The automation team of a group of 200 mm wafer fabs needs a buffer beside its tools. Today pods queue on plain shelves, and an operator has to carry each one to where the overhead hoist can fetch it. They want an active rack: it stores eight SMIF pods and moves them between its own places. They will install 40 a year.

**Pods.** The base is 292 x 283 mm to SEMI E19.4; a pod is 255 mm high, 310 mm wide over its handles, and weighs 3.5 kg full. A tag holder stands 17.5 mm out in front, and every pod must be identified in its place. The underside has a 9.5 mm hole and a 9.5 x 14 mm slot, 138 mm apart, 71 mm behind the centre, 10 mm deep. The rated payload is 6 kg.

**Access.** The hoist serves two places from above, with a SEMI E84 handshake, and may set a pod down 8 mm aside. Operators use the other six from the front, at 380 to 1,300 mm above the floor.

**Space.** At most 1,700 mm wide, 660 mm deep and 2,300 mm high, everything included. Full of pods it may weigh 300 kg. It is rolled away for floor cleaning, and must come back without the hoist being taught again.

**Work.** Round the clock, with any transfer done in 40 s. Supply is 230 V single phase, 1,200 W at most. The room is ISO 14644 class 6.

**Safety.** Hands will be near moving pods. Guarding distances follow ISO 13855, and contact with a hand ISO/TS 15066. A power cut must not drop a pod, and a trapped person must be freed without drive power.

Our shop mills, turns, cuts and folds sheet, welds, saws and assembles, and has a small electronics bench. Suppliers cover castings, extrusions, mouldings, gears, springs, coating and heat treatment.

## Design

**Eight pods in 660 mm of depth**

Eight pods in one column are 8 x 255 = 2,040 mm of pod alone. That leaves 260 mm for shelves, lifting room and controls, so one column loses. Two columns of four fit.

A handler aisle behind the shelves also loses. Two pod depths, one tag holder and an 82 mm mast make 283 + 283 + 17.5 + 82 = 665.5 mm before any frame. The handler therefore works at the pods' own depth, in a shaft between the columns. With the shaft at one end, the near column would block the far one; in the middle, every place borders it. The shaft is 390 mm clear, 40 mm a side around a carried pod.

The shelf pitch is 360 mm. A pod lifted 64 mm takes 319 mm, and the next plate's underside is at 352 mm, so 33 mm is left for the sensors and leads that hang under it. Shelf tops stand at 435, 795, 1,155 and 1,515 mm, with the controls cabinet below.

**In under the shelf, out over it**

A telescopic or turning fork would need a third axis. Instead, each shelf plate has a cut-out open to the rear. The fork travels in with its top 25 mm below the shelf's, rises through the cut-out, takes the pod and leaves 60 mm above. Two axes do everything.

This runs on small gaps. The pins pass 5 mm under the plate, the arms 6 mm over the shelf beams, and the 205 mm fork has 7.5 mm a side in the 220 mm cut-out. The controller must allow travel only at those heights, so both encoders are absolute.

Two tapered pins register the pod. They catch it (9.5 - 4)/2 = 2.75 mm aside and hold it to 0.25 mm. On the shelf, acetal guides leave 0.5 mm a side, and their ramps take a pod 10 mm further out.

**Lifting and travelling**

Fork, arms and carriage are estimated at 4 kg, so the lift moves 10 kg. A belt hoist on a 19 mm radius pulley needs 98 N x 0.019 m = 1.9 N m, more than a 400 W servo's 1.27 N m, and so a gearbox. A 20 mm lead ball screw needs 98 x 0.02/2π = 0.31 N m.

Through screw and belt the motor gives 340 N rated. The need is 10 x (9.81 + 1) = 108 N, plus about 20 N to spin up screw and rotor. The travel moves about 54 kg, rotor and screw included, at 1 m/s²: 54 N plus friction, against 355 N. Both motors are larger than needed; one size serves both axes.

The lift motor stands beside the mast and drives through a 1:1 belt. In line below the screw, it would raise every place by more than 100 mm. Its spring-applied brake holds 1.3 N m against 0.31. The belt lies between brake and screw, so a broken belt drops the pod. At motor peak it pulls 3.8/0.019 = 200 N and breaks above 3,000 N, but wear can part it sooner. The brake must sit on the lift screw, closed by a sensor there if the belt fails; its room, its release, and the drop before it grips, have to be worked out.

At 400 mm/s the screw would turn at 1,200 rpm. The lift slows 60 mm before its lower buffer, so at that speed up to 1,240 mm of the screw is free above the nut; as a hinged 17 mm rod that whips near 1,340 rpm. The usual limit is 80%, 1,072 rpm, so the lift is held to 350 mm/s, 1,050 rpm, which adds under 1 s to a transfer. The margin is still thin and must be tested.

**A mast held at both ends**

The pod hangs 239 mm in front of the lift screw: 59 N x 0.239 m = 14 N m. Carriage blocks 120 mm apart turn this into 117 N on each pair. The mast is a 135 x 82 mm extruded channel. Below, it rides on four size 20 blocks; above, rollers run on an angle on the rear wall and take about 13 N m/1.36 m = 10 N.

**Hands closer than the standard wants**

Light curtains cover the hand-served bays, 89 mm in front of a carried pod. From 400 mm/s at 2 m/s², with 20 ms to react, ISO 13855 asks 2,000 mm/s x 0.22 s = 440 mm. Even from 130 mm/s it asks 170 mm, which this depth cannot give.

So the drives safely limit the travel to 130 mm/s and 140 N everywhere: ½ x 54 x 0.13² = 0.46 J, under the 0.49 J allowed on a hand. The lift runs at full speed only in the shaft below 960 mm. The open top has no guard, and a hand can reach up from the third bay through a top shelf's cut-out; the same limits apply to both.

**Making forty a year**

- The frame is 54 sawn lengths of 30 mm slotted aluminium profile with anchor connectors. It needs no welding jig, and shelves can be set in height.
- Bed and mast are extrusions. Rail seats and screw-block seats are milled in one set-up, which aligns rails and screw.
- Bearing blocks, motor mount, saddle and carriage are milled 6061.
- Most covers are laser-cut, coated steel, many of them folded; the cabinet's backplate is galvanised.
- Shelves and fork are 7.94 mm aluminium plate, laser-cut.
- Servos, ball screws, rails, curtains, tag readers, handshake units and drives are bought.

**Leads that move**

One cable chain follows the travel and a smaller one the lift. Entry plates and bushes are split and the chains' crossbars open, so leads are changed with their plugs on.

**From the bed outward**

The base comes first, then the travel axis, then the mast, built on a bench. It is screwed down before the rest of the frame stands round it, while a driver still reaches its foot from above. Frame, shelves, cabinet, fork and covers follow. Each nut housing is tightened only after a run through the stroke.

For service, a lid lifts off over the travel motor and coupling. Both nuts have grease nipples reached through ports.

**Against the brief**

- Width 1,543 of 1,700 mm over the curtain leads, depth 596 of 660 mm, height 2,080 of 2,300 mm: met.
- Mass: 232 kg estimated, plus 28 kg of pods, is 260 of 300 kg: met on paper, to be weighed.
- Eight places, six of them for hands at 435 to 1,155 mm, within 380 to 1,300: met, though a pod must be lifted over a 57 mm ledge with only about 14 mm to spare under the leads above.
- Payload 6 kg: met on force (128 of 340 N), brake (0.31 of 1.3 N m) and guides (117 N a pair; a size 15 block carries several kN).
- Transfer in 40 s: four 415 mm runs take 13 s, the shaft down and up 14 s, the shelf lifts 3 s; about 30 s, to be tested.
- Hoist error 8 mm: met. The guides take 10.5 mm. A reader 8 mm before the tag holder would be touched, so the readers stand 11 mm before it, in all eight places, since one shelf plate serves them all; whether they read the tags from there has to be tested.
- Rolling away: with the floor anchors undone and the feet and jack bolts wound up, four castors rated 150 kg each carry the 260 kg: met.
- Return after cleaning: two floor sockets bring the base back within 0.5 mm. That leaves 2 mm of the guides' reach for tilt at the top, and 2.5 mm before the readers, so the feet must be set to about 0.5 mm over their 440 mm spacing: to be tested.
- Power: both motors at 400 W and 80% efficiency, plus 140 W for controls, is 1,140 of 1,200 W. The moves need far less, 128 N x 0.35 m/s = 45 W for the lift and 54 N x 0.13 m/s = 7 W plus friction for the travel: met.
- Identification and E84: a handshake unit at each top place; its optical link to the hoist has to be tested. A reader in each place: to be tested, for reading the tags from 11 mm. A pod fits the wrong way round; on its shelf, only the missing tag read shows it, so the controller must refuse such a pod.
- ISO 13855 distance: missed. The bays need doors in place of the curtains, locked while either axis moves; an operator may then wait up to 40 s. Their hinges, locks and leads have to be worked out within the 660 mm of depth. The model below has neither these doors nor the brake on the lift screw yet, and each of the two holds up its release.
- ISO/TS 15066: 0.46 J on paper for the travel, but 58 kg would reach 0.49 J, so the moving mass must be weighed; missed on pressure, as 140 N on a pin's 4 mm tip is 11 N/mm² and a hand is allowed 2 to 3, so the lift's force limit must come down or locked doors keep hands out; in the fast part of the shaft it rests on the curtains slowing the lift before a hand gets round a post, until locked doors replace them. To be tested.
- Power cut: the brake holds the fork as long as the belt is whole; missed if the belt parts, until the brake sits on the lift screw. If it closes with 1.3 N m at 350 mm/s on the way up, the pod hops an estimated 2.7 mm, and the pins are straight for 4.5 mm above its seats. To be tested.
- Trapped person: to be tested. A button behind the hatch releases the brake from 24 V, and the travel is pushed by hand. While it is held the fork sinks at about 20 mm/s, so a second person must first take its weight, 98 N with the payload. In a full power cut the power supply gives no 24 V and the lift would stay locked, so a battery on the cabinet's floor backs up the button and the brake: 1.2 Ah at 0.3 A is 4 h on paper. It is tried every month with the main switch off, and replaced every three years.
- Class 6: to be tested. The mast stays open in two 28.5 mm slots where the arms come out.
- Round-the-clock life: to be tested.

design.py (build123d, millimetres) builds the pieces and their assembly, and ends with product, the parts list, where each made piece names the folder of its shop programs. Its other words: bodies: what moves as one, the first standing still; joins: how the copies of a body hold; joints: a tree, each at 0 in the pose drawn; after: joints that move first; holds_by: the pair that keeps a setting, or hand, or load; loose: taken away before the rest moves; stops: copies that meet at the end of a range; couples: gears, screws, belts and cables; cables: drawn only; order: each copy with the way it comes from, and how far; show: about six seconds of the product at work; beside: lies by the product; slings: cloth or cord fast to two bodies; yearly: how many are made in a year; spec: the ratings, loads, sizes and flows of such a product; drives: what moves each axis; tools: tool points with their payload; unit: two parts of one bought reducer or screw; tolerances: datums, sizes and fits that matter, by piece. Part 1 of 6:

FILE: design.py
"""Eight places for 200 mm SMIF pods, served by a travelling mast with a lifting fork."""

import math
from collections import defaultdict
from contextlib import contextmanager

from build123d import *


# Stock sheet and plate
GAUGE_18, GAUGE_16, GAUGE_14, GAUGE_11 = 1.21, 1.52, 1.9, 3.04
PLATE_5, PLATE_6, PLATE_8, PLATE_10, PLATE_13 = 4.76, 6.35, 7.94, 9.53, 12.7

# Metric screws
PITCH = {3: 0.5, 4: 0.7, 5: 0.8, 6: 1, 8: 1.25, 12: 1.75, 16: 2}
CLEAR = {3: 3.4, 4: 4.5, 5: 5.5, 6: 6.6, 8: 9, 16: 17}
SINK = {4: 8, 5: 9.5, 6: 11}  # counterbores for ISO 4762 heads
CAP_HEAD = {4: (7, 4, 3), 5: (8.5, 5, 4), 6: (10, 6, 5)}  # ISO 4762: diameter, height, key
BUTTON_HEAD = {3: (5.7, 1.65, 2), 4: (7.6, 2.2, 2.5), 5: (9.5, 2.75, 3), 8: (14, 4.4, 5)}  # ISO 7380
CLINCH_HOLE, CLINCH_BODY, CLINCH_SHANK = {3: 4.2, 4: 5.4, 5: 6.4}, {3: (6.35, 1.5), 4: (7.9, 2), 5: (8.7, 2)}, 1.38  # self-clinching nuts
STUD_L, STUD_FLANGE = 12, 1  # weld studs M5
DOWEL, DOWEL_L, DOWEL_TIGHT, DOWEL_FREE = 4, 12, 3.98, 4.02  # ISO 2338, and its reamed holes
DOWEL_SLOT = 6  # the second dowel of a pair stands in a slot
WASHER = {5: (10, 5.3, 1), 6: (12, 6.4, 1.6)}  # ISO 7089

# Profile 30, slot 8, and its anchor connector
P = 30
SLOT_OPEN, SLOT_LIP, SLOT_WIDE, SLOT_WALL, SLOT_DEEP = 8.2, 2.1, 16.5, 4.8, 9
CORE_D, PROFILE_R = 6.8, 2
ANCHOR_D, ANCHOR_IN, ANCHOR_UP, ANCHOR_SEAT, ANCHOR_L = 11, 13, 8.6, 12, 20
ANCHOR_TILT = 10  # its screw leans out of the slot, so that a straight driver reaches it
SLOT_NUT_T, SLOT_NUT_BOSS = 4.2, 1.6

# Frame
W, D, H = 1350, 560, 1770
BASE_W, BASE_Z, WAIST_Z, DECK_Z = 1160, 100, 405, 361
SHAFT_W = 390
POST_X, POST_Y = (W - P) / 2, (D - P) / 2
INNER_X, BASE_X = (SHAFT_W + P) / 2, (BASE_W - P) / 2
FLOOR_Z = BASE_Z + P
BAY_W = W / 2 - SHAFT_W / 2 - 2 * P
BAY_X = SHAFT_W / 2 + P + BAY_W / 2
MID_POST_Y, DECK_REAR, BEAM_END = 10, 50, 110
CROSS_X = 300
CONSOLE_Z = 800
REAR_PITCH, REAR_MEMBER_UP = 555, 320
REAR_Z = [BASE_Z + REAR_MEMBER_UP + k * REAR_PITCH for k in range(3)]

# Shelves and pods
SHELF_PITCH, COLUMN_X, POD_Y = 360, 415, -48
SHELF_Z = [435 + k * SHELF_PITCH for k in range(4)]
POD_W, POD_D = 292, 283  # the base of a 200 mm SMIF pod, SEMI E19.4
POD_H, POD_BASE, POD_TAG, DOME_W, DOME_D, HANDLE_Z = 255, 26, 17.5, 250, 252, 192
POD_HOLE, POD_SLOT, POD_HOLE_DEEP = 9.5, 14, 10  # the registration hole and slot in a pod's underside
GUIDE_L, GUIDE_W, GUIDE_HOLES, GUIDE_HOLE_IN, GUIDE_PLAY, GUIDE_AT = 40, 16, 22, 10, 0.5, 119
GUIDE_H, GUIDE_LEAD, GUIDE_SLOPE, GUIDE_SINK = 22, 10, 30, 10  # the ramp takes a pod that comes down 10 aside
CUTOUT = [(75, BEAM_END), (75, 58), (110, 58), (110, -175)]  # half of the fork's way through a shelf
SHELF_SCREWS = [(INNER_X - COLUMN_X, y) for y in (-150, 98)] + [(POST_X - COLUMN_X, y) for y in (-200, 15)]
DRIVER_WAY = (BASE_X - COLUMN_X, -134)  # over a screw of the deck
SHELF_HOLES = [(-160, DRIVER_WAY[1]), (-160, 37), (160, 37)]
SEAT_SENSORS = [(-128, -179), (131, 76)]
READER_Y, READER_W, READER_D, READER_H, READER_HOLES = -232, 96, 28, 50, 110  # 11 before the tag holder of a pod, which may come down 8 forward
PRESENCE_X, PRESENCE_Y, PRESENCE_H = 222, -8, 80
PRESENCE_FEET, PRESENCE_HOLES = [(-20, -9), (-20, 9)], (45, 70)
RISER_X, RISER_Y, RISER_WAY, RISER_R = 218, -190, (16, 36), 6
SHELF_CLIP = (174, -110)
STRIP_H, STRIP_D, STRIP_SCREWS, STRIP_SCREW_Z = 57, 68, (-190, 0, 190), 41
FASCIA_SCREWS = [s * x for s in (-1, 1) for x in (35, 115, 160)]

# Covers
EAR = 18
SIDE_EARS, POST_EAR_DOWN, SKIRT_Z = (-180, 180), 25, 385
FILLER_SCREWS = (170, 344)
JOINT_PLATE_X, JOINT_PLATE_W, JOINT_PLATE_EDGE = 215, 24, 9
REAR_SEAMS, REAR_FLANGE, REAR_POST_SCREW = [BASE_Z + k * REAR_PITCH for k in (1, 2)], 25, 60
REAR_ROWS = {z: (-612, -335, 0, 335, 612) for z in (BASE_Z + P / 2, H - P / 2)} | {z: (-335, -60, 60, 335) for z in REAR_Z}
BASE_SIDE_HOLES = [(-POST_Y, 170), (-POST_Y, 320), (-180, BASE_Z + P / 2), (200, BASE_Z + P / 2), (0, DECK_Z - P / 2)]
SIDE_SLOT_AT, SIDE_SLOT = (163, 195), (50, 16)
CURTAIN_LEAD_AT, GROMMET_HOLE = (-228, 310), 16  # in a base side, under the skirt; it passes an M12 plug
BASE_COVER_HOLES = [(s * BASE_X, z) for s in (-1, 1) for z in (170, 350)]
BASE_COVER_TABS, BASE_COVER_FLANGE = [(s * 105, WAIST_Z + P / 2) for s in (-1, 1)], 13
CONSOLE_HOLES = [(s * INNER_X, z) for s in (-1, 1) for z in (840, 1180, 1480, 1725)]
DOOR_HOLES, DOOR_STUD_L, DOOR_PULL_AT = [(s * INNER_X, z) for s in (-1, 1) for z in (510, 750)], 20, (0, 500)
DECK_HOLES = [(s * BASE_X, DRIVER_WAY[1]) for s in (-1, 1)] + [(s * 330, DECK_REAR - P / 2) for s in (-1, 1)]
DECK_LAP = 5  # its front flange stands this far up behind the waist member
FAN_Y, FAN_Z, FAN_S, FAN_T, FAN_HOLES = -172, 248, 80, 25, 71.5
PULL_X, PULL_Z, PULL_W, PULL_H = 182, 250, 84, 54
ISOLATOR_POCKET = (-482, 242, 106, 114, 42)  # x, z, width, height, depth
RESET_POCKET = (-340, 252, 64, 74, 28)
BUTTON_POCKET = (0, 1166, 330, 95, 26)
POCKET_FLANGE, BUTTON_HOLE, ISOLATOR_HOLES = 14, 22.3, 36  # IEC 60947-5-1 22 mm units
YELLOW_X, STOP_X = (-75, -40, -5), 130
BLUE_AT = [(-75, 1620), (75, 1620)]
SCREEN_Z, SCREEN_W, SCREEN_H, SCREEN_HOLES = 1406, 334, 252, (270, 292)
METER_X, METER_Z, METER_W, METER_H, METER_HOLES = 108, 1685, 76, 42, 94
HATCH_W, HATCH_TOP, HINGE_Z, HINGE_X, HINGE_W, HINGE_R, HINGE_HOLES = 330, 1040, 857, 85, 50, 4, (32, 20)
HATCH_LIP_W, HATCH_LIP_H = 60, 11  # a finger's hold
RELEASE_AT, RELEASE_IN, RELEASE_W, RELEASE_UP, RELEASE_FLANGE = (-100, 1000), 16, 44, 36, 28  # the brake's release button, behind the hatch
CURTAIN_L, CURTAIN_D, CURTAIN_H, CURTAIN_OUT, CURTAIN_HOLES, GUARD_X = 324, 22, 28, 16, 120, 440
CURTAIN_PANE, PIGTAIL_L, PIGTAIL_Z = 3, 108, 20
GUARD_SCREWS, LOW_GUARD_SCREWS, LOW_GUARD_Z = (-145, -92, 92, 145), (-170, -60, 60, 170), 383
TOWER_X, TOWER_Y, TOWER_D, TOWER_Z, TOWER_TIER, TOWER_SEAT, TOWER_SCREWS = 603, 200, 60, 1830, 55, 1735, (-26, 26)
HANDSHAKE_X = 540
SWITCH_X, SWITCH_HOLES, SWITCH_EAR, DOOR_MAGNET_Z, HATCH_MAGNET_Z, HATCH_SWITCH_Z = 100, 40, 3, 494, 1015, 1044
WIDE_WAY, NARROW_WAY, WAY_R, LEAD_PITCH, SLIT = (70, 24), (36, 24), 8, 8, 0.4  # cut-outs that pass the leads' plugs, closed by split entry plates
POST_DUCT_Y, POST_DUCT_Z, POST_DUCT_L, POST_DUCT_W, POST_DUCT_H, POST_DUCT_SCREWS = P - POST_Y, 765, 530, 25, 38, (-200, 200)
CLIP_IN, CLIP_WAY, CLIP_EAR = 14, 12, 2  # a cable clip's way, from its screw

# Feet, castors and docks
FOOT_X, FOOT_Y, CASTOR_X, CASTOR_Y = 520, 220, 365, 235
CASTOR_H, CASTOR_D, CASTOR_TRAIL, CASTOR_HOLES = 88, 75, 24, (61.5, 51.5)
CORNER_SCREWS = [(BASE_X, 205), (500, POST_Y), (430, POST_Y), (CROSS_X, 200)]
FLOOR_BRACKET_X, FLOOR_BRACKET_W, FLOOR_BRACKET_HOLES, FLOOR_BRACKET_FOOT, JACK_AT, ANCHOR_AT = 155, 50, [(10, 0), (38, 0)], 18, (15, 22), (10, 0)
DOCK_X, DOCK_Y, DOCK_Z, DOCK_S, DOCK_L, DOCK_W, DOCK_HOLES, DOCK_SCREWS = 645, -12, 140, 60, 104, 100, 42, (-41, 41)
PLUNGER_D, PLUNGER_PLAY, PLUNGER_OUT, PLUNGER_STROKE = 12, 0.8, 9, 23  # locked, its tip is 1.5 off the floor with the rack on its castors

# Parts that both axes share. Their z is the screw's axis, from its shoulder
AXIS_UP, CHANNEL_W, CHANNEL_FLOOR = 32, 66, 10
SCREW_D, LEAD, JOURNAL, JOURNAL_L, DRIVE_END, DRIVE_END_L = 20, 20, 15, 40, 12, 28  # ball screw 20 x 20
NUT_D, NUT_L, NUT_FLANGE, NUT_FLATS, NUT_FLANGE_T, NUT_PCD = 39, 47, 62, 41, 10, 50
NUT_PLAY = 0.02  # its g6 body is the pilot in its housing's H7 bore
NIPPLE_S, NIPPLE_STUD, NIPPLE_REACH = 9, 5.5, 12  # DIN 3405 funnel nipple M6, right-angled, on a flat of each nut's flange
NIPPLE_OUT = (NUT_FLATS + NIPPLE_S) / 2
NUT_HOLES = [(NUT_PCD / 2 * math.cos(math.radians(a)), NUT_PCD / 2 * math.sin(math.radians(a))) for a in (30, 150, 210, 330)]
BEARING_D, BEARING_W, CAP_GAP = 32, 9, 0.2  # 7002 and 6002; the cap bears on the outer rings, clear of the block
BLOCK_W, BLOCK_TOP, BLOCK_L, TAIL_L, BLOCK_SCREWS, BLOCK_SINK = 64, 21, 24, 14, 25, 6.5
BLOCK_SEAT_W, BLOCK_SEAT_H, SHOULDER_H = BLOCK_W + 0.06, 4, 3  # milled with the rail seats, they line up blocks and rails
CAP_T, CAP_HOLES, CAP_BORE, SPACER_L, LOCK_NUT_L = 5, 32, 27, 10, 8
HOUSING_W, HOUSING_L, HOUSING_LOW, HOUSING_SCREWS = 62, 38, 24, (19, 31)
MOTOR_S, MOTOR_FLANGE, MOTOR_PILOT, MOTOR_PCD, MOTOR_SHAFT, MOTOR_SHAFT_L = 60, 7, 50, 70, 14, 30  # 60 mm servo flange
MOTOR_HOLES = [(MOTOR_PCD / 2 * math.cos(math.radians(a)), MOTOR_PCD / 2 * math.sin(math.radians(a))) for a in (45, 135, 225, 315)]
MOTOR_L, BRAKE_MOTOR_L, MOTOR_PLUG, MOTOR_CAP = 86, 126, 11, 50
PLUG_SIZES, TRAVEL_PLUGS, LIFT_PLUGS = [(15, 22), (14, 20)], [(-6, 29), (-6, 54)], [(-9.5, 47), (10, 54)]  # power and encoder: aside, and behind the flange
SHAFT_FLAT, FLAT_END = 0.5, 8  # two flats take the set screws of a pulley or coupling; they stop short of the shaft's end, so that it can't slip off
BUFFER_D, BUFFER_H, RAIL_PITCH = 20, 20, 60
SENSOR_D, SEAT_SENSOR_L, LIMIT_SENSOR_L, LIMIT_GAP, SENSOR_NUT_H = 8, 22, 30, 1, 4
RAIL_15 = dict(w=15, h=15, waist=11, screw=4, hole=4.5, head=7.5, sink=5.3, top=28, gap=4.3, block_w=34, block_l=61.4, steel_l=39.4, holes=(26, 26), deep=5)
RAIL_20 = dict(w=20, h=17.5, waist=14.6, screw=5, hole=6, head=9.5, sink=8.5, top=30, gap=4.6, block_w=44, block_l=77.5, steel_l=50.5, holes=(36, 32), deep=6)

# Travel axis
TRAVEL, BED_Y = 430, 177  # 15 past each column's centre to the buffers
BED_L, BED_W, BED_H, BED_WALL, BED_SEAT = 1136, 110, 70, 5, 12
BED_AXIS_Z = FLOOR_Z + CHANNEL_FLOOR + AXIS_UP
BED_PORTS, BED_BOLTS = [(s * x, y) for s in (-1, 1) for x, y in ((44, -AXIS_UP - 5), (50.5, 22))], 20
X_RAIL_L, X_RAIL_Y, X_RAIL_HOLES, X_BLOCK_X = 1120, 43, 19, 75
X_SHOULDER, X_THREAD, X_NUT = -389, 942, 98  # each buffer can give 10 before metal meets
MOUNT_FACE, MOUNT_L, MOUNT_SCREWS, COUPLING_L, COUPLING_D = -100, 40, -70, 46, 32
COUPLING_GUARD_W, COUPLING_GUARD_SCREWS = 46, [(s * 9, -72) for s in (-1, 1)]
X_TRIP = 420  # the limit sensors see the nut or its housing between a column's centre and the buffer
X_LIMITS = (X_NUT - HOUSING_L - X_TRIP, X_NUT + NUT_FLANGE_T + X_TRIP)
PLUG_WINDOW_X, BED_CLIPS = -495, (-200, 90, 380)
SADDLE_Z = FLOOR_Z + BED_H + RAIL_20["top"]
SADDLE_L, SADDLE_T, SADDLE_FRONT, SADDLE_REAR = 236, 15, 100, 256
CHEEK_L, CHEEK_SCREWS, CHEEK_DOWELS, CHEEK_BRACKET = 200, (-85, 0, 85), (-45, 45), ((-40, 22), (60, 22))
CHEEK_Y = (SADDLE_FRONT + PLATE_10 / 2, SADDLE_REAR - PLATE_10 / 2)
COVER_W, COVER_Z, COVER_LIP, COVER_SCREW_X, COVER_SCREW_Y = 122, 258, 10, 513, 35
LID_SEAM, LID_GAP, LID_SCREWS = -305, 1, [(x, 43) for x in (-436, -396, -356)]
LID_SLOT, LID_SLOTS = (42, 2.5), [(x, s * 51) for x in (-472, -332) for s in (-1, 1)]
SPLICE_ENDS, SPLICE_W, SPLICE_NOTCH = (-444, -245), 98, (36, 60)  # the notch lies over the coupling
BED_EARTH = (420, BED_AXIS_Z - LEAD_PITCH)
CHAIN_Y, CHAIN_W, CHAIN_H, CHAIN_R, CHAIN_LINK, CHAIN_FIXED, CHAIN_MOVING, CHAIN_LOOP = 70, 28, 22, 75, 24, 230, 95, -160
CHAIN_Z = FLOOR_Z + GAUGE_14 + CHAIN_H / 2
CHAIN_WALL, CHAIN_SCREWS, TRAY_SCREW_Y = 1.5, (8, 20), 96

# Lift axis
MAST_Y, MAST_W, MAST_FRONT, MAST_TOP = 191, 135, 40, 1820
MAST_Z, MAST_L, MAST_BASE_T = 325, 1460, 15
MAST_BACK = -AXIS_UP - CHANNEL_FLOOR
MAST_SEAT, MAST_SEAT_T, MAST_WALL, MAST_LIP = -4, 10, 5, 59.5  # a driver passes the lips to the rail blocks' outer screws
MAST_PORTS = [(s * 57, MAST_SEAT - MAST_SEAT_T / 2) for s in (-1, 1)] + [(s * 12, MAST_BACK + CHANNEL_FLOOR / 2) for s in (-1, 1)]
Z_RAIL_L, Z_RAIL_X, Z_RAIL_HOLES, Z_RAIL_MID = 1420, 42, 24, 1060
Z_SHOULDER, Z_THREAD = MAST_Z + BLOCK_L, 1421
Z_BUFFERS, MAST_CLIP_Y, MAST_CLIPS, BASE_CLIP = [(s * 44, 24) for s in (-1, 1)], 174, range(450, 1700, 300), (-65, 105)
LIFT_MOTOR_X, PULLEY_TEETH, BELT_PITCH, BELT_W, PULLEY_Z = 100, 24, 5, 15, 306
MOTOR_PLATE_HOLES, BELT_TAKE_UP = [(x, y) for x in (-25, 25) for y in (-38, 38)], 5
MAST_EARTH = (45, 138)
GREASE_D, GREASE_WAY_L, MAST_BLANKS = 12, 36, [(179, 1772), (183, 1735), (222, 1778)]  # on the mast's right side
MAST_BASE_ENDS, MAST_BASE_MID, BREATHER_AT = (-120, 135), (SADDLE_FRONT + SADDLE_REAR) / 2, (20, 197)
BELT_GUARD_W, BELT_GUARD_D, BELT_GUARD_Z, BELT_GUARD_HOLES = 134, 40, 265, 116
FORK_Z, FORK_LOW, FORK_HIGH = 1605, 395, 1618  # the fork's top face: parked, and on its buffers
UNDER_SHELF, OVER_SHELF = -25, 60  # the same from a shelf's, while the mast travels
CARRIAGE_Y = MAST_SEAT + RAIL_15["top"]
CARRIAGE_W, CARRIAGE_T, CARRIAGE_LOW, CARRIAGE_HIGH, Z_BLOCKS, Z_NUT = 122, 10, -50, 147, (-8, 112), 42
GREASE_AT = (MAST_Y + NIPPLE_OUT, FORK_Z + Z_NUT - NUT_FLANGE_T / 2)  # the parked fork's nipple stands behind this port
Z_TRIP = 6  # before each buffer; the lower sensor trips 9 under the fork's lowest working place
Z_LIMITS = (FORK_LOW + Z_TRIP + CARRIAGE_LOW, FORK_HIGH - Z_TRIP + CARRIAGE_HIGH)
ARM_X, ARM_T, ARM_TIP, ARM_FRONT, ARM_TOP, ARM_LOW, ARM_SCREWS = 42, 16, 12, 120, 127, -24, (10, 50, 112)
ARM_REAR = MAST_Y - CARRIAGE_Y - CARRIAGE_T
ARM_LEAD_HOLE, ARM_TOP_HOLES = (138, 85), (127, 142)
BUSH_HOLE, BUSH_L, BUSH_TIGHT = 12, 8, 0.2  # in arm and tie; it passes the fork sensor's M8 plug
FORK_W, FORK_GAP, FORK_TIP, FORK_ARC, FORK_WING, FORK_NECK, FORK_REAR = 205, 149, -168, -98, 50, 114, 90
FORK_SCREWS, FORK_DOWEL_Y, PAD_T = (26, 78), 52, 4
ROUND_PADS = [(s * 88, -150) for s in (-1, 1)]
PIN_X, PIN_Y, PIN_D, PIN_H, PIN_TIP, PIN_TAPER = 69, 23, 9, 12, 4, 3.5  # two pins register the pod on the fork; their tapers take one that stands 2.5 aside
PIN_SHANK, PIN_SHANK_L, PIN_TIGHT = 6, 7.5, 5.98
WING_W, WING_L, WING_OUT, WING_TURN, WING_HOLES, WING_SINK = 28, 36, 5, 12, [(11, s * 12) for s in (-1, 1)], (6.5, 2)  # the blocks round the pins
FORK_SENSOR_X, FORK_SENSOR_Y = -22, -18
TIE_Y, TIE_D, TIE_EAR, TIE_SCREW_Y = 92, 40, 14, 104
FORK_LEAD_AT = (-12, BEAM_END + 8)  # the fork sensor's lead passes behind the shelves and their beams
BAR_Y, BAR_W, BAR_END, BAR_WING = 136, 12, 72, (82, 16)  # the sensors' bar on the arms
SIDE_SENSOR_X, SIDE_SENSOR_Y, SIDE_SENSOR_TURN, SIDE_SENSOR_L, SIDE_SENSOR_S, SIDE_SENSOR_HOLES = 124, 110, 25, 38, 12, 25.4
STRIP_W, CLAMP_W, CLAMP_Z, CLAMP_H, CLAMP_T, CLAMP_SINK, CLAMP_HOLES = 62, 116, 1758, 40, 12, 5.5, [(s * 20, 1792) for s in (-1, 1)]
STRIP_FEET = [(s * 20, 134) for s in (-1, 1)]
STRIP_TAKE_UP = 2  # the clamp's screws pass the strip in open slots, which take up the mast's sawn length
GUIDE_RAIL_L, GUIDE_RAIL_Y, GUIDE_RAIL_H, GUIDE_RAIL_W, GUIDE_RAIL_SCREWS = 1060, 253, 31.75, 25.4, (-500, -250, 0, 250, 500)
GUIDE_RAIL_Z = REAR_Z[2] + P / 2
FOLLOWER_Z, FOLLOWER_L, FOLLOWER_D, FOLLOWER_T, FOLLOWER_SCREWS, FOLLOWER_SINK = 1580, 150, 43, 16, (-15, 15), 12
ROLLER_D, ROLLER_STUD, ROLLER_SET = 16, 26, 6  # each roller is slid up to the rail in its slot and locked
ROLLERS = [(s * 60, y) for s in (-1, 1) for y in (GUIDE_RAIL_Y - ROLLER_D / 2, GUIDE_RAIL_Y + PLATE_5 + ROLLER_D / 2 + 0.1)]
Z_CHAIN_X, Z_CHAIN_Y, Z_CHAIN_W, Z_CHAIN_H, Z_CHAIN_R, Z_CHAIN_LINK = -93, 197, 24, 10, 18, 16
Z_CHAIN_FIXED, Z_CHAIN_MOVING, Z_CHAIN_LOOP = 1050, FORK_Z + 70, 985
Z_ANCHOR_HOLES = [(220, Z_CHAIN_FIXED - dz) for dz in (5, 25)]

# Electrical backplate
PANEL_Y, PANEL_W, PANEL_Z, DRIVE_Z = DECK_REAR - P - GAUGE_14, 1090, 260, 250
DIN_X, DIN_STOP = -400, 12  # IEC 60715 top-hat rail 35 x 7.5
MODULES = {"Breaker": (36, 85, 70), "Contactor": (45, 80, 85), "Safety relay": (22.5, 100, 115), "Terminal row": (60, 50, 45), "Motion controller": (150, 100, 80), "Ethernet switch": (30, 100, 80),
           "Brake relay": (16, 80, 70)}
MODULE_ROW = ["Breaker", "Contactor", "Contactor", "Safety relay", "Terminal row", "Motion controller", "Ethernet switch", "Brake relay"]
DIN_L = sum(MODULES[m][0] for m in MODULE_ROW) + 2 * DIN_STOP
FILTER_X, FILTER_HOLES, BOARD_X, DRIVE_X, DRIVE_HOLES, SUPPLY_X, SUPPLY_HOLES = -460, 100, 112, (225, 290), 150, 440, 113
BOARD_W, BOARD_H, BOARD_T, BOARD_UP = 140, 90, 1.6, 8
BOARD_HOLES = [(x, y) for x in (-65, 0, 65) for y in (-40, 40)]
BOARD_PLUGS = [(x, y) for y in (-36, 36) for x in (-53, -39, -25, -11, 11, 25, 39, 53)][:-1]  # eight shelves, two handshakes, five sensors
BOARD_INLET, BOARD_LINK = (-62, -8), (62, -8)
DUCT_Y, DUCT_L, DUCT_W, DUCT_H, DUCT_SCREWS = -70, 900, 60, 30, (-400, 400)
RESISTOR_AT, RESISTOR_L, RESISTOR_H, RESISTOR_HOLES, THERMAL_SWITCH_AT, THERMAL_SWITCH_H = (392, 160), 90, 20, 104, 20, 6
BATTERY_AT, BATTERY_SIZE, BATTERY_HOLES = (400, -175), (130, 92, 64), 108  # on the cabinet's floor, before the duct
GLAND_AT, LAN_GLAND_AT, EARTH_AT, BOND_AT = (-450, -122), (-15, -140), (-400, -150), (-370, -150)
MOTOR_WAY, CHAIN_WAY, LIMIT_WAY = (-505, 152), (275, 150), (478, BED_AXIS_Z - LEAD_PITCH / 2)
MOTOR_LEADS = [(10, 4, 7), (-10, -4, 6)]  # x, y and diameter: power, encoder
CHAIN_LEADS = [(-20, 0, 3), (-14, 0, 3), (-8, 0, 2.4), (1, 0, 7), (15, 0, 6), (28, 0, 3), (8, 0, 2.4)]  # three sensors, power, encoder, earth, side sensors
ISOLATOR_Y, ISOLATOR_S, ISOLATOR_SHAFT, ISOLATOR_HUB, ISOLATOR_FEET = -172, 48, 6, 12, [(s * 10, 20) for s in (-1, 1)]
COVER_EARTH, SIDE_EARTH, DECK_EARTH, FRAME_EARTH_Y = (-120, 300), (-70, 250), (-280, -190), -80
PANEL_FLOOR_SCREWS, PANEL_TOP_SCREWS = [(s * CROSS_X, -190) for s in (-1, 1)], (-420, 0, 420)

X, Y, Z = Vector(1, 0, 0), Vector(0, 1, 0), Vector(0, 0, 1)
LOW = (Align.CENTER, Align.CENTER, Align.MIN)
CUT = Mode.SUBTRACT
SET_SCREW_WAYS = [(X + Y).normalized(), (Y - X).normalized()]


# ---------------------------------------------------------------- features


def facing(at, normal, along=None):
    return Location(Plane(at, x_dir=along, z_dir=normal))


def grid(dx, dy, x=0, y=0):
    return [(x + i * dx / 2, y + j * dy / 2) for i in (-1, 1) for j in (-1, 1)]


def row(count, pitch, middle=0):
    return [middle + (k - (count - 1) / 2) * pitch for k in range(count)]


def block(xs, ys, zs, mode=Mode.ADD):
    with Locations((min(xs), min(ys), min(zs))):
        Box(abs(xs[1] - xs[0]), abs(ys[1] - ys[0]), abs(zs[1] - zs[0]), align=Align.MIN, mode=mode)


def span(size, middle=0):
    return middle - size / 2, middle + size / 2


def boss(points, way, d, length, mode=Mode.ADD):
    with Locations(*[facing(p, way) for p in points]):
        Cylinder(d / 2, length, align=LOW, mode=mode)


def drill(points, way, d, depth):
    boss(points, way, d, depth, CUT)


def tap(points, way, m, depth):
    """A blind thread, with three pitches of tapping hole under it."""
    drill(points, way, m, depth)
    drill(points, way, m - PITCH[m], depth + 3 * PITCH[m])


def counterbore(points, way, m, through, sink):
    drill(points, way, CLEAR[m], through)
    drill(points, way, SINK[m], sink)


def circles(points, d, mode=CUT):
    with Locations(*points):
        Circle(d / 2, mode=mode)


def windows(points, w, h, r=2, mode=CUT):
    with Locations(*points):
        RectangleRounded(w, h, r, mode=mode)


def ears(points, reach=20):
    """Tabs that carry a panel's screws over to the slots beside it."""
    windows(points, reach + EAR, EAR, 4, Mode.ADD)


def both_sides(half):
    return [*half, *[(-x, y) for x, y in half[::-1]]]


def dowel_slot(x, y, z):
    with BuildSketch() as slot:
        SlotOverall(DOWEL_SLOT, DOWEL_FREE)
    return Pos(x, y, z) * slot.sketch


def bent(points, t):
    """The section of sheet bent at a radius of one thickness: the points follow one face, the metal lies to their left."""
    face = [Vector(*p) for p in points]
    lefts = [Z.cross(b - a).normalized() for a, b in zip(face, face[1:])]
    mitres = [lefts[0], *[(a + b) / (1 + a.dot(b)) for a, b in zip(lefts, lefts[1:])], lefts[-1]]
    back = [p + m * t for p, m in zip(face, mitres)]
    with BuildSketch() as section:
        Polygon(*face, *back[::-1], align=None)
        for k in range(1, len(face) - 1):
            outer, inner = (face[k], back[k]) if lefts[k - 1].cross(lefts[k]).Z > 0 else (back[k], face[k])
            fillet(section.vertices().sort_by_distance(outer)[0], 2 * t)
            fillet(section.vertices().sort_by_distance(inner)[0], t)
    return section.sketch


def fold_x(points, t, xs):
    """A bent section, given in y and z, drawn along x."""
    extrude(Plane.YZ.offset(xs[0]) * bent(points, t), amount=xs[1] - xs[0], dir=X)


def fold_y(points, t, ys):
    """A bent section, given in x and z, drawn along y."""
    extrude(Plane.XZ.offset(-ys[0]) * bent(points, t), amount=ys[1] - ys[0], dir=Y)


# ---------------------------------------------------------------- frame


def profile_section(cells):
    """Profile 30 x 30, or 30 x 60 with its long side along x."""
    floor = SLOT_WIDE / 2 - (SLOT_DEEP - SLOT_WALL)
    half = [(SLOT_OPEN / 2, 1), (SLOT_OPEN / 2, -SLOT_LIP), (SLOT_WIDE / 2, -SLOT_LIP), (SLOT_WIDE / 2, -SLOT_WALL), (floor, -SLOT_DEEP)]
    cores = row(cells, P)
    slots = [Location((x, s * P / 2), 90 - 90 * s) for x in cores for s in (-1, 1)] + [Location((s * cells * P / 2, 0), -90 * s) for s in (-1, 1)]
    with BuildSketch() as section:
        RectangleRounded(cells * P, P, PROFILE_R)
        with Locations(*slots):
            Polygon(*both_sides(half)[::-1], align=None, mode=CUT)
        circles([(x, 0) for x in cores], CORE_D)
        if cells == 2:
            RectangleRounded(8.5, P - 5, 1, mode=CUT)
    return section.sketch


def profile(length, anchors=2, cells=1):
    """A length of profile along z, with a cross bore along x for the anchors at one end or both."""
    with BuildPart() as part:
        extrude(profile_section(cells), amount=length)
        if anchors:
            drill([(-P, 0, z) for z in (ANCHOR_IN, length - ANCHOR_IN)[:anchors]], X, ANCHOR_D, 2 * P)
    return part.part


def make_rear_post():
    return profile(H - BASE_Z, 0)


def make_front_post():
    return profile(H - WAIST_Z, 0)


def make_inner_post():
    with BuildPart() as post:
        add(profile(H - WAIST_Z - 2 * P, 0, 2))
        drill([(-P / 2, -P, ANCHOR_IN)], Y, ANCHOR_D, 2 * P)
    return post.part


def make_base_post():
    return profile(WAIST_Z - FLOOR_Z)


def make_mid_post():
    return profile(DECK_Z - P - FLOOR_Z)


def make_base_front_member():
    return profile(BASE_W, 0)


def make_rear_member():
    return profile(W - 2 * P)


def make_waist_member():
    return profile(W - 2 * P, 2, 2)


def make_side_member():
    return profile(D - 2 * P)


def make_deep_side_member():
    return profile(D - 2 * P, 2, 2)


def make_bay_member():
    return profile(BAY_W)


def make_shaft_member():
    return profile(SHAFT_W)


def make_deck_member():
    return profile(BASE_W - 2 * P)


def make_deck_side_member():
    return profile(DECK_REAR + D / 2 - P, 1)


def make_shelf_beam():
    return profile(BEAM_END + D / 2 - 2 * P, 1)


def make_low_shelf_beam():
    return profile(BEAM_END + D / 2 - P, 1)


def make_corner_plate():
    """Carries a foot and a castor; drawn for the rear right corner and turned over for its neighbours."""
    outline = [(BASE_W / 2, D / 2), (490, D / 2), (480, 275), (CROSS_X - P / 2, 275), (CROSS_X - P / 2, 190), (BASE_W / 2, 190)]
    with BuildPart() as plate:
        with BuildSketch(Plane.XY.offset(-PLATE_10 / 2)) as sketch:
            with Locations((-FOOT_X, -FOOT_Y)):
                Polygon(*outline, align=None)
            fillet(sketch.vertices(), 4)
        extrude(amount=PLATE_10)
        at = lambda points: [(x - FOOT_X, y - FOOT_Y, PLATE_10 / 2) for x, y in points]
        drill(at([(FOOT_X, FOOT_Y)]), -Z, 12, PLATE_10)
        drill(at(grid(*CASTOR_HOLES, CASTOR_X, CASTOR_Y)), -Z, 8, PLATE_10)
        drill(at(CORNER_SCREWS), -Z, CLEAR[5], PLATE_10)
    return plate.part


def make_floor_bracket():
    """Hangs under the front member. A jack bolt in its foot bears on the floor, and the site's M10 anchor draws the foot down."""
    with BuildPart() as bracket:
        fold_y([(48, 0), (-25, 0), (-25, FLOOR_BRACKET_FOOT - BASE_Z), (30, FLOOR_BRACKET_FOOT - BASE_Z)], PLATE_5, span(FLOOR_BRACKET_W, 10))
        drill([(x, y, 0) for x, y in FLOOR_BRACKET_HOLES], -Z, CLEAR[5], PLATE_5)
        drill([(*JACK_AT, FLOOR_BRACKET_FOOT - BASE_Z)], Z, 12, PLATE_5)
        drill([(*ANCHOR_AT, FLOOR_BRACKET_FOOT - BASE_Z)], Z, 11, PLATE_5)  # it also lets the driver through to the screw over it
    return bracket.part


def make_dock_bracket():
    """Origin: on the base's side, under the plunger's shelf."""
    reach = DOCK_X - BASE_W / 2
    with BuildPart() as bracket:
        fold_y([(reach + DOCK_S / 2, PLATE_5), (0, PLATE_5), (0, BASE_Z - DOCK_Z)], PLATE_5, span(DOCK_W))
        drill([(0, y, BASE_Z + P / 2 - DOCK_Z) for y in DOCK_SCREWS], X, CLEAR[5], PLATE_5)
        drill([(reach, 0, 0)], Z, CLEAR[16], PLATE_5)
        drill([(reach + x, y, 0) for x, y in grid(DOCK_HOLES, DOCK_HOLES)], Z, CLEAR[5], PLATE_5)
    return bracket.part


def make_dock_guide():
    """Guides the docking plunger down to the floor socket."""
    with BuildPart() as guide:
        block(span(DOCK_S), span(DOCK_S), (-DOCK_L, 0))
        chamfer(guide.edges().filter_by(Axis.Z), 2)
        with BuildSketch(Plane.XZ.offset(-DOCK_S / 2)):
            windows([(0, -52)], 44, 52, 7, Mode.ADD)
        extrude(amount=DOCK_S, mode=CUT)
        drill([(0, 0, 0)], -Z, 16, 26)
        drill([(0, 0, -DOCK_L)], Z, PLUNGER_D + 0.2, 26)
        tap([(x, y, 0) for x, y in grid(DOCK_HOLES, DOCK_HOLES)], -Z, 5, 13)
    return guide.part


def floor_socket(length):
    with BuildPart() as socket:
        with BuildSketch():
            RectangleRounded(64, 64, 3)
            RectangleRounded(length, PLUNGER_D + PLUNGER_PLAY, 3, mode=CUT)
            circles(grid(46, 46), CLEAR[6])
        extrude(amount=PLATE_13)
    return socket.part


def make_floor_socket():
    """Its slot sets the rack's angle."""
    return floor_socket(26)


def make_pilot_socket():
    """Sets the rack's place."""
    return floor_socket(PLUNGER_D + PLUNGER_PLAY)


# ---------------------------------------------------------------- covers


def side_panel(height):
    """Hooks into the slot of the member under it; two ears reach the member over it, and one each post."""
    t, lip = GAUGE_16, SLOT_OPEN / 2 - P / 2 - GAUGE_16
    with BuildPart() as panel:
        fold_y([(t, 40), (t, 0), (lip + 2 * t, 0)][::-1], t, span(D - 2 * P - 2))
        fold_y([(lip, -7), (lip, 0), (-t, 0)], t, span(D - 2 * P - 70))
        with BuildSketch(Plane.YZ):
            with Locations((0, 40)):
                Rectangle(D - 2 * P - 2, height - 40, align=(Align.CENTER, Align.MIN))
            windows([(y, height + 7) for y in SIDE_EARS], EAR, P + 4, 4, Mode.ADD)
            circles([(y, height + P / 2) for y in SIDE_EARS], CLEAR[5])
            ears([(s * (POST_Y - 10), height - POST_EAR_DOWN) for s in (-1, 1)])
            circles([(s * POST_Y, height - POST_EAR_DOWN) for s in (-1, 1)], CLEAR[5])
        extrude(amount=t)
    return panel.part


def make_low_side_panel():
    return side_panel(SHELF_PITCH - 2 * P)


def make_side_panel():
    return side_panel(SHELF_PITCH - P)


def make_top_side_panel():
    return side_panel(H - SHELF_Z[3] - 2 * P)


REAR_SPANS = dict(zip(("Low rear panel", "Rear panel", "Top rear panel"), zip([BASE_Z, *REAR_SEAMS], [*REAR_SEAMS, H - 1])))


def rear_holes(low, high):
    on_posts = [(s * POST_X, z) for s in (-1, 1) for z in (low + REAR_POST_SCREW, high - REAR_POST_SCREW)]
    return on_posts + [(x, z) for z, xs in REAR_ROWS.items() if low < z < high for x in xs]


def rear_panel(low, high):
    """Drawn in the product's x and z. An edge that lies on no member is flanged inward between the posts."""
    t, flanged = GAUGE_18, W - 2 * P - 4
    bottom, top = low + 0.25, high - 0.25
    with BuildPart() as panel:
        with BuildSketch():
            windows([(0, (low + high) / 2)], W - 4, top - bottom, 3, Mode.ADD)
            windows([(0, z) for z in (low, high) if z in REAR_SEAMS], flanged + 4, 12, 0.5)
            circles(rear_holes(low, high), CLEAR[5])
        extrude(amount=t)
        if low in REAR_SEAMS:
            fold_x([(bottom + 10, t), (bottom, t), (bottom, -REAR_FLANGE)], t, span(flanged))
        if high in REAR_SEAMS:
            fold_x([(top, -REAR_FLANGE), (top, t), (top - 10, t)], t, span(flanged))
    return panel.part


def make_low_rear_panel():
    return rear_panel(*REAR_SPANS["Low rear panel"])


def make_rear_panel():
    return rear_panel(*REAR_SPANS["Rear panel"])


def make_top_rear_panel():
    return rear_panel(*REAR_SPANS["Top rear panel"])


FILLER_H = SKIRT_Z - 1 - FLOOR_Z


def make_corner_filler():
    """Closes the corner between a base side and the rear post. Origin: over the post's slot, halfway up."""
    left, right = BASE_W / 2 + 2 - (POST_X - P), 3 - P / 2
    holes = [(0, z - FLOOR_Z - FILLER_H / 2) for z in FILLER_SCREWS]
    with BuildPart() as filler:
        with BuildSketch(Plane.XY.offset(-GAUGE_16 / 2)):
            windows([((left + right) / 2, 0)], right - left, FILLER_H, 2, Mode.ADD)
            ears([(x - 10, y) for x, y in holes])
            circles(holes, CLEAR[5])
        extrude(amount=GAUGE_16)
    return filler.part


def make_joint_plate():
    """Lies over a post's foot at the waist. Origin: between its two screws."""
    with BuildPart() as plate:
        with BuildSketch():
            windows([(JOINT_PLATE_W / 2 - JOINT_PLATE_EDGE, 0)], JOINT_PLATE_W, 2 * P - 2, 2, Mode.ADD)
            circles([(0, y) for y in span(P)], CLEAR[5])
        extrude(amount=GAUGE_14)
    return plate.part


def make_skirt():
    """Closes the frame's overhang beside the base. Origin: on the frame's side, at the skirt's foot."""
    t, top = GAUGE_16, SHELF_Z[0] - SKIRT_Z
    with BuildPart() as skirt:
        fold_y([((BASE_W - W) / 2 + 2, 0), (t, 0), (t, top)], t, span(D - 2 * P - 2))
        with BuildSketch(Plane.YZ):
            windows([(y, top + 7) for y in SIDE_EARS], EAR, P + 4, 4, Mode.ADD)
            circles([(y, top + P / 2) for y in SIDE_EARS], CLEAR[5])
        extrude(amount=t)
    return skirt.part


def make_base_side_panel():
    """Drawn in the product's y and z, with the fan's grille; on the right, a grease gun reaches the travel nut through the slot."""
    with BuildPart() as panel:
        with BuildSketch():
            block_y, block_z = D - 2 * P, SKIRT_Z - 1 - FLOOR_Z
            windows([(0, FLOOR_Z + block_z / 2)], block_y, block_z, 2, Mode.ADD)
            ears([(y + 10, z) for y, z in BASE_SIDE_HOLES[:2]])
            windows([(y, z + 10) for y, z in BASE_SIDE_HOLES[2:4]], EAR, EAR + 20, 4, Mode.ADD)
            windows([(MID_POST_Y, FLOOR_Z)], P, 2 * (DECK_Z - P - FLOOR_Z))
            windows([(DOCK_Y, FLOOR_Z)], DOCK_W + 4, 40)
            windows([SIDE_SLOT_AT], *SIDE_SLOT, 4)
            circles([CURTAIN_LEAD_AT], GROMMET_HOLE)
            circles(BASE_SIDE_HOLES, CLEAR[5])
            circles(grid(FAN_HOLES, FAN_HOLES, FAN_Y, FAN_Z), CLEAR[4])
            with Locations((FAN_Y, FAN_Z)):
                for radius, count in ((12, 6), (23, 12), (34, 18)):
                    with PolarLocations(radius, count):
                        Circle(4, mode=CUT)
        extrude(amount=GAUGE_16)
    return panel.part


def make_base_cover():
    """Drawn in the product's x and z, as are the other front panels. Its lower flange stands on the front member."""
    t, half, middle, top = GAUGE_16, BASE_X - P / 2 - 1, GUARD_X - BAY_W / 2 - 2, LOW_GUARD_Z - 1
    with BuildPart() as cover:
        with BuildSketch():
            Polygon(*both_sides([(half, FLOOR_Z + 6), (half, top - 6), (middle, top - 6), (middle, WAIST_Z)]), align=None)
            ears([(x - math.copysign(10, x), z) for x, z in BASE_COVER_HOLES])
            windows([(x, z - 10) for x, z in BASE_COVER_TABS], EAR, EAR + 20, 4, Mode.ADD)
            circles(BASE_COVER_HOLES + BASE_COVER_TABS, CLEAR[5])
            windows([(s * PULL_X, PULL_Z) for s in (-1, 1)], PULL_W + 0.4, PULL_H + 0.4)
            for x, z, w, h, _ in (ISOLATOR_POCKET, RESET_POCKET):
                windows([(x, z)], w, h)
        extrude(amount=t)
        fold_x([(FLOOR_Z + 10, t), (FLOOR_Z, t), (FLOOR_Z, -BASE_COVER_FLANGE)], t, span(2 * half))
        for xs in ((-half, -middle - 3), (middle + 3, half)):
            fold_x([(top, -BASE_COVER_FLANGE), (top, t), (top - 10, t)], t, xs)
    return cover.part


def pocket(w, h, depth):
    """A tray behind a window, spot welded by two flanges. z = 0 is the panel's back."""
    t, flange = GAUGE_16, h / 2 + POCKET_FLANGE
    with BuildPart() as tray:
        fold_x([(flange, 0), (h / 2, 0), (h / 2, -depth), (-h / 2, -depth), (-h / 2, 0), (-flange, 0)], t, span(w - 2 * t))
        fold_y([(w / 2, -0.5), (w / 2, -depth), (-w / 2, -depth), (-w / 2, -0.5)], t, span(h - 2 * t))
    return tray.part


def make_isolator_pocket():
    w, h, depth = ISOLATOR_POCKET[2:]
    with BuildPart() as tray:
        add(pocket(w, h, depth))
        drill([(0, 0, -depth)], -Z, ISOLATOR_HUB + 2, GAUGE_16)
        drill([(x, y, -depth) for x, y in grid(ISOLATOR_HOLES, ISOLATOR_HOLES)], -Z, CLEAR[4], GAUGE_16)
    return tray.part


def make_reset_pocket():
    w, h, depth = RESET_POCKET[2:]
    with BuildPart() as tray:
        add(pocket(w, h, depth))
        drill([(0, 0, -depth)], -Z, BUTTON_HOLE, GAUGE_16)
    return tray.part


def make_button_pocket():
    w, h, depth = BUTTON_POCKET[2:]
    with BuildPart() as tray:
        add(pocket(w, h, depth))
        drill([(x, 0, -depth) for x in (*YELLOW_X, STOP_X)], -Z, BUTTON_HOLE, GAUGE_16)
    return tray.part


def make_release_bracket():
    """Holds the brake's release button behind the closed hatch. z = 0 is the console's back, to which it is spot welded."""
    with BuildPart() as bracket:
        fold_x([(RELEASE_UP + RELEASE_FLANGE, 0), (RELEASE_UP, 0), (RELEASE_UP, -RELEASE_IN), (-RELEASE_W / 2, -RELEASE_IN)], GAUGE_14, span(RELEASE_W))
        drill([(0, 0, -RELEASE_IN)], -Z, BUTTON_HOLE, GAUGE_14)
    return bracket.part


def hinge_holes(side):
    return [(s * HINGE_X + k * HINGE_HOLES[0] / 2, HINGE_Z + side * HINGE_HOLES[1] / 2) for s in (-1, 1) for k in (-1, 1)]


METER_SCREWS = [(s * METER_X + k * METER_HOLES / 2, METER_Z) for s in (-1, 1) for k in (-1, 1)]


def make_console():
    with BuildPart() as console:
        with BuildSketch():
            windows([(0, (CONSOLE_Z + H) / 2)], SHAFT_W + 2 * P - 2, H - CONSOLE_Z, 2, Mode.ADD)
            windows([(0, SCREEN_Z)], SCREEN_W + 1, SCREEN_H + 1)
            windows([BUTTON_POCKET[:2]], *BUTTON_POCKET[2:4])
            windows([(0, (HINGE_Z + HATCH_TOP) / 2 - 2)], HATCH_W - 20, HATCH_TOP - HINGE_Z - 16)
            windows([(s * METER_X, METER_Z) for s in (-1, 1)], METER_W + 1, METER_H + 1)
            circles(BLUE_AT, BUTTON_HOLE)
            circles(CONSOLE_HOLES, CLEAR[5])
            circles(grid(*SCREEN_HOLES, 0, SCREEN_Z), CLEAR[4])
            circles(METER_SCREWS, CLEAR[3])
            circles(hinge_holes(-1), CLINCH_HOLE[3])
        extrude(amount=GAUGE_14)
    return console.part


def make_hatch():
    t, bottom = GAUGE_14, HINGE_Z + HINGE_R + 0.5
    with BuildPart() as hatch:
        with BuildSketch():
            windows([(0, (bottom + HATCH_TOP) / 2)], HATCH_W, HATCH_TOP - bottom, 3, Mode.ADD)
            circles(hinge_holes(1), CLINCH_HOLE[3])
        extrude(amount=t)
        fold_x([(HATCH_TOP - 10, 0), (HATCH_TOP + 3 * t, 0), (HATCH_TOP + 3 * t, HATCH_LIP_H)], t, span(HATCH_LIP_W))
    return hatch.part


def make_shaft_door():
    bottom, top = WAIST_Z + 2 * P, CONSOLE_Z - 2
    with BuildPart() as door:
        with BuildSketch():
            windows([(0, (bottom + top) / 2)], SHAFT_W, top - bottom, 2, Mode.ADD)
            ears([(x - math.copysign(10, x), z) for x, z in DOOR_HOLES])
            circles(DOOR_HOLES, CLEAR[5])
            circles([DOOR_PULL_AT], CLEAR[4])
        extrude(amount=GAUGE_14)
    return door.part


WINDOW_W, WINDOW_H, WINDOW_T = BAY_W + 2 * SLOT_DEEP - 1, H - SHELF_Z[3] - 2 * P + 2 * SLOT_DEEP - 1, 8


def make_window():
    with BuildPart() as window:
        with BuildSketch():
            RectangleRounded(WINDOW_W, WINDOW_H, 5)
        extrude(amount=WINDOW_T)
    return window.part


DECK_WAYS = [(s * x, y) for s in (-1, 1) for x, y in ((524, RISER_Y), (175, -228))]

def make_deck():
    """The cabinet's lid."""
    t, front = GAUGE_16, P + 0.5 - D / 2
    with BuildPart() as deck:
        fold_x([(front, WAIST_Z + DECK_LAP - DECK_Z), (front, 0), (DECK_REAR, 0)], t, span(BASE_W - 4))
        with BuildSketch():
            circles(DECK_HOLES, CLEAR[5], Mode.ADD)
            windows(DECK_WAYS[::2], *NARROW_WAY[::-1], WAY_R, Mode.ADD)
            windows(DECK_WAYS[1::2], *NARROW_WAY, WAY_R, Mode.ADD)
        extrude(amount=t, mode=CUT)
    return deck.part


def make_top_guard():
    """Carries the emitter of a light curtain. Origin: the top front edge of the frame."""
    t = GAUGE_14
    with BuildPart() as guard:
        fold_x([(1 - P, -45), (1 - P, 0), (-3, 0)], t, span(BAY_W))
        with BuildSketch():
            windows([(0, 5)], 330, 40, 3, Mode.ADD)
        extrude(amount=t)
        with BuildSketch():
            windows([(s * 145, -CURTAIN_OUT + 1) for s in (-1, 1)], 70, 16, 1, Mode.ADD)
            circles([(x, P / 2) for x in GUARD_SCREWS], CLEAR[5], Mode.ADD)
            circles([(s * CURTAIN_HOLES / 2, -CURTAIN_OUT) for s in (-1, 1)], CLEAR[4], Mode.ADD)
        extrude(amount=t, mode=CUT)
    return guard.part


def make_low_guard():
    """The channel in which a curtain's receiver lies. Origin: its lower edge on the frame's front."""
    t = GAUGE_14
    with BuildPart() as guard:
        fold_x([(-P - 2, 28), (-P - 2, 0), (0, 0), (0, 45)], t, span(BAY_W))
        drill([(x, 0, WAIST_Z + P / 2 - LOW_GUARD_Z) for x in LOW_GUARD_SCREWS], -Y, CLEAR[5], t)
        drill([(s * CURTAIN_HOLES / 2, -CURTAIN_OUT, 0) for s in (-1, 1)], Z, CLEAR[4], t)
    return guard.part


def make_tower_bracket():
    """Origin: on the inner face of the top side member, at the tower's seat."""
    t, reach = PLATE_5, W / 2 - P - TOWER_X
    with BuildPart() as bracket:
        fold_y([(-reach - 22, -t), (0, -t), (0, H - TOWER_SEAT - 4)], t, span(70))
        drill([(-reach, 0, 0)], -Z, BUTTON_HOLE, t)
        drill([(0, y, H - P / 2 - TOWER_SEAT) for y in TOWER_SCREWS], -X, CLEAR[5], t)
    return bracket.part


# ---------------------------------------------------------------- shelves

# Each guide's inner face and the way it faces, from the column's centre
GUIDES = [((s * GUIDE_AT, POD_Y + k * (POD_D / 2 + GUIDE_PLAY)), 90 - 90 * k) for s in (-1, 1) for k in (-1, 1)]
GUIDES += [((s * (POD_W / 2 + GUIDE_PLAY), POD_Y + k * (GUIDE_AT - 2)), -90 * s) for s in (-1, 1) for k in (-1, 1)]
GUIDE_SCREWS = [tuple((Location(at, turn) * Pos(s * GUIDE_HOLES / 2, GUIDE_HOLE_IN)).position)[:2] for at, turn in GUIDES for s in (-1, 1)]
READER_SCREWS = [(s * READER_HOLES / 2, READER_Y) for s in (-1, 1)]
PRESENCE_SCREWS = [(PRESENCE_X + x, PRESENCE_Y + y) for x, y in PRESENCE_FEET]
PRESENCE_WAY = (PRESENCE_X - 9, PRESENCE_Y - 26)


def make_shelf_plate():
    """Drawn for the right column and turned over for the left."""
    inner, outer, front = SHAFT_W / 2 - COLUMN_X, W / 2 - COLUMN_X - 3, P + 1 - D / 2
    outline = [(inner, BEAM_END), (inner, front + P), (inner + P + 1, front + P), (inner + P + 1, front), (outer, front), (outer, 43), (180, 43), (180, BEAM_END)]
    with BuildPart() as plate:
        with BuildSketch(Plane.XY.offset(-PLATE_8 / 2)) as sketch:
            Polygon(*outline, *both_sides(CUTOUT), align=None)
            fillet(sketch.vertices().filter_by(lambda v: (v.X, v.Y) != outline[2]), 4)
            windows([(RISER_X, RISER_Y)], *RISER_WAY, RISER_R)
            circles([DRIVER_WAY], 11)
            circles(SHELF_HOLES, 9)
            windows([(0, READER_Y)], 44, 18, 6)
            circles([PRESENCE_WAY], 10)
            circles(SHELF_SCREWS, CLEAR[5])
            circles([*GUIDE_SCREWS, *READER_SCREWS, *PRESENCE_SCREWS, SHELF_CLIP], 4)
            circles(SEAT_SENSORS, SENSOR_D)
        extrude(amount=PLATE_8)
    return plate.part


GUIDE_RAMP = GUIDE_LEAD / math.tan(math.radians(GUIDE_SLOPE))


def head_notch(x):
    """Sinks a screw's head; it is open toward the ramp, where a round counterbore would leave a feather edge."""
    with BuildSketch() as notch:
        SlotCenterToCenter(GUIDE_HOLE_IN, SINK[4], rotation=90)
    return Pos(x, GUIDE_HOLE_IN / 2, GUIDE_H) * notch.sketch


def make_pod_guide():
    """The pod lies on its -y side."""
    with BuildPart() as guide:
        with BuildSketch(Plane.YZ):
            Polygon((0, 0), (GUIDE_W, 0), (GUIDE_W, GUIDE_H), (GUIDE_LEAD, GUIDE_H), (0, GUIDE_H - GUIDE_RAMP), align=None)
        extrude(amount=GUIDE_L / 2, both=True)
        for x in span(GUIDE_HOLES):
            extrude(head_notch(x), amount=GUIDE_SINK, dir=-Z, mode=CUT)
            drill([(x, GUIDE_HOLE_IN, 0)], Z, CLEAR[4], GUIDE_H)
    return guide.part


def make_sensor_bracket():
    t = GAUGE_14
    with BuildPart() as bracket:
        fold_y([(-P, 0), (0, 0), (0, PRESENCE_H)], t, span(32))
        drill([(x, y, 0) for x, y in PRESENCE_FEET], Z, CLEAR[4], t)
        drill([(0, 0, z) for z in PRESENCE_HOLES], -X, CLEAR[3], t)
    return bracket.part


def make_shelf_strip():
    """The white ledge in front of a pod, with the reader's window. Origin: the frame's front, level with the shelf."""
    t = GAUGE_11
    with BuildPart() as strip:
        fold_x([(STRIP_D, STRIP_H), (0, STRIP_H), (0, P + 2)], t, span(BAY_W - 2))
        drill([(x, 0, STRIP_SCREW_Z) for x in STRIP_SCREWS], Y, CLINCH_HOLE[4], t)
        with BuildSketch(Plane.XY.offset(STRIP_H)):
            windows([(0, READER_Y + D / 2 - 4)], 72, 24, 3, Mode.ADD)
        extrude(amount=-t, mode=CUT)
    return strip.part


def make_fascia():
    with BuildPart() as fascia:
        with BuildSketch():
            windows([(0, STRIP_H / 2 - 4)], BAY_W - 2, STRIP_H + 2, 2, Mode.ADD)
            circles([(x, P / 2) for x in FASCIA_SCREWS], CLEAR[5])
            circles([(x, STRIP_SCREW_Z) for x in STRIP_SCREWS], CLEAR[4])
        extrude(amount=GAUGE_14)
    return fascia.part


# ---------------------------------------------------------------- parts of both screw drives


def pillow(zs, top, screws_at):
    """A block in the channel's seat, held by two sunk screws."""
    with BuildSketch() as section:
        Polygon(*both_sides([(BLOCK_W / 2, -AXIS_UP), (BLOCK_W / 2, top)]), align=None)
        chamfer(section.vertices().group_by(Axis.Y)[0], 0.5)
    extrude(Plane.XY.offset(zs[0]) * section.sketch, amount=zs[1] - zs[0], dir=Z)
    counterbore([(s * BLOCK_SCREWS, top, screws_at) for s in (-1, 1)], -Y, 6, AXIS_UP + top, BLOCK_SINK)


def channel_half(rail_seat, rail_edge, outside, stock):
    """From a rail's shoulder down to the blocks' seat; stock is left on the faces that are milled."""
    edge, wall, seat, step = rail_edge - stock, CHANNEL_W / 2, BLOCK_SEAT_W / 2 - stock, BLOCK_SEAT_H - AXIS_UP
    return [(outside, rail_seat + SHOULDER_H), (edge, rail_seat + SHOULDER_H), (edge, rail_seat + stock), (wall, rail_seat + stock), (wall, step), (seat, step), (seat, stock - AXIS_UP)]


def lead_in(part, d, z):
    chamfer(part.edges().filter_by(GeomType.CIRCLE).filter_by(lambda e: abs(e.radius - d / 2) < 0.01 and abs(e.arc_center.Z - z) < 0.01), 0.5)


def make_bearing_block():
    with BuildPart() as body:
        pillow((-BLOCK_L, -CAP_GAP), BLOCK_TOP, -BLOCK_L / 2)
        drill([(0, 0, 0)], -Z, CAP_BORE, BLOCK_L)
        drill([(0, 0, 0)], -Z, BEARING_D, 2 * BEARING_W)
        tap([(x, y, 0) for x, y in grid(CAP_HOLES, CAP_HOLES)], -Z, 4, 9)
        lead_in(body, BEARING_D, -CAP_GAP)
    return body.part


def make_bearing_cap():
    with BuildPart() as cap:
        with BuildSketch():
            RectangleRounded(2 * BLOCK_TOP, 2 * BLOCK_TOP, 4)
            Circle(CAP_BORE / 2, mode=CUT)
            circles(grid(CAP_HOLES, CAP_HOLES), CLEAR[4])
        extrude(amount=CAP_T)
    return cap.part


def make_bearing_spacer():
    with BuildPart() as spacer:
        with BuildSketch(Plane.XZ):
            with Locations((JOURNAL / 2 + 0.1, 0)):
                Rectangle(2.5, SPACER_L, align=Align.MIN)
        revolve(axis=Axis.Z)
    return spacer.part


def make_tail_block():
    with BuildPart() as body:
        pillow((0, TAIL_L), BLOCK_TOP, TAIL_L / 2)
        drill([(0, 0, 0)], Z, BEARING_D, TAIL_L)
        lead_in(body, BEARING_D, 0)
    return body.part


def nut_housing(top, screws_x):
    """z = 0 takes the nut's flange; the top is narrowed where it passes between the rail blocks."""
    with BuildPart() as housing:
        with BuildSketch() as sketch:
            with Locations((0, -HOUSING_LOW)):
                Rectangle(HOUSING_W, 2 * HOUSING_LOW, align=(Align.CENTER, Align.MIN))
                Rectangle(2 * screws_x + 14, HOUSING_LOW + top, align=(Align.CENTER, Align.MIN))
            if top > HOUSING_LOW:
                fillet(sketch.vertices().filter_by(lambda v: abs(v.Y - HOUSING_LOW) < 0.01 and abs(v.X) < HOUSING_W / 2 - 1), 8.5)
        extrude(amount=HOUSING_L)
        drill([(0, 0, 0)], Z, NUT_D, HOUSING_L)
        tap([(x, y, 0) for x, y in NUT_HOLES], Z, 5, 12)
        tap([(s * screws_x, top, z) for s in (-1, 1) for z in HOUSING_SCREWS], -Y, 5, 10)
        lead_in(housing, NUT_D, 0)
    return housing.part


X_HOUSING_SCREWS, Z_HOUSING_SCREWS = 12, 24


def make_travel_nut_housing():
    return nut_housing(SADDLE_Z - BED_AXIS_Z, X_HOUSING_SCREWS)


def make_lift_nut_housing():
    return nut_housing(CARRIAGE_Y, Z_HOUSING_SCREWS)


# ---------------------------------------------------------------- travel axis; under its cover

BED_TOP, X_RAIL_EDGE = BED_H - CHANNEL_FLOOR - AXIS_UP, X_RAIL_Y + RAIL_20["w"] / 2
X_BLOCK_SCREWS = [X_SHOULDER + MOUNT_SCREWS, X_SHOULDER - BLOCK_L / 2, X_SHOULDER + X_THREAD + TAIL_L / 2]
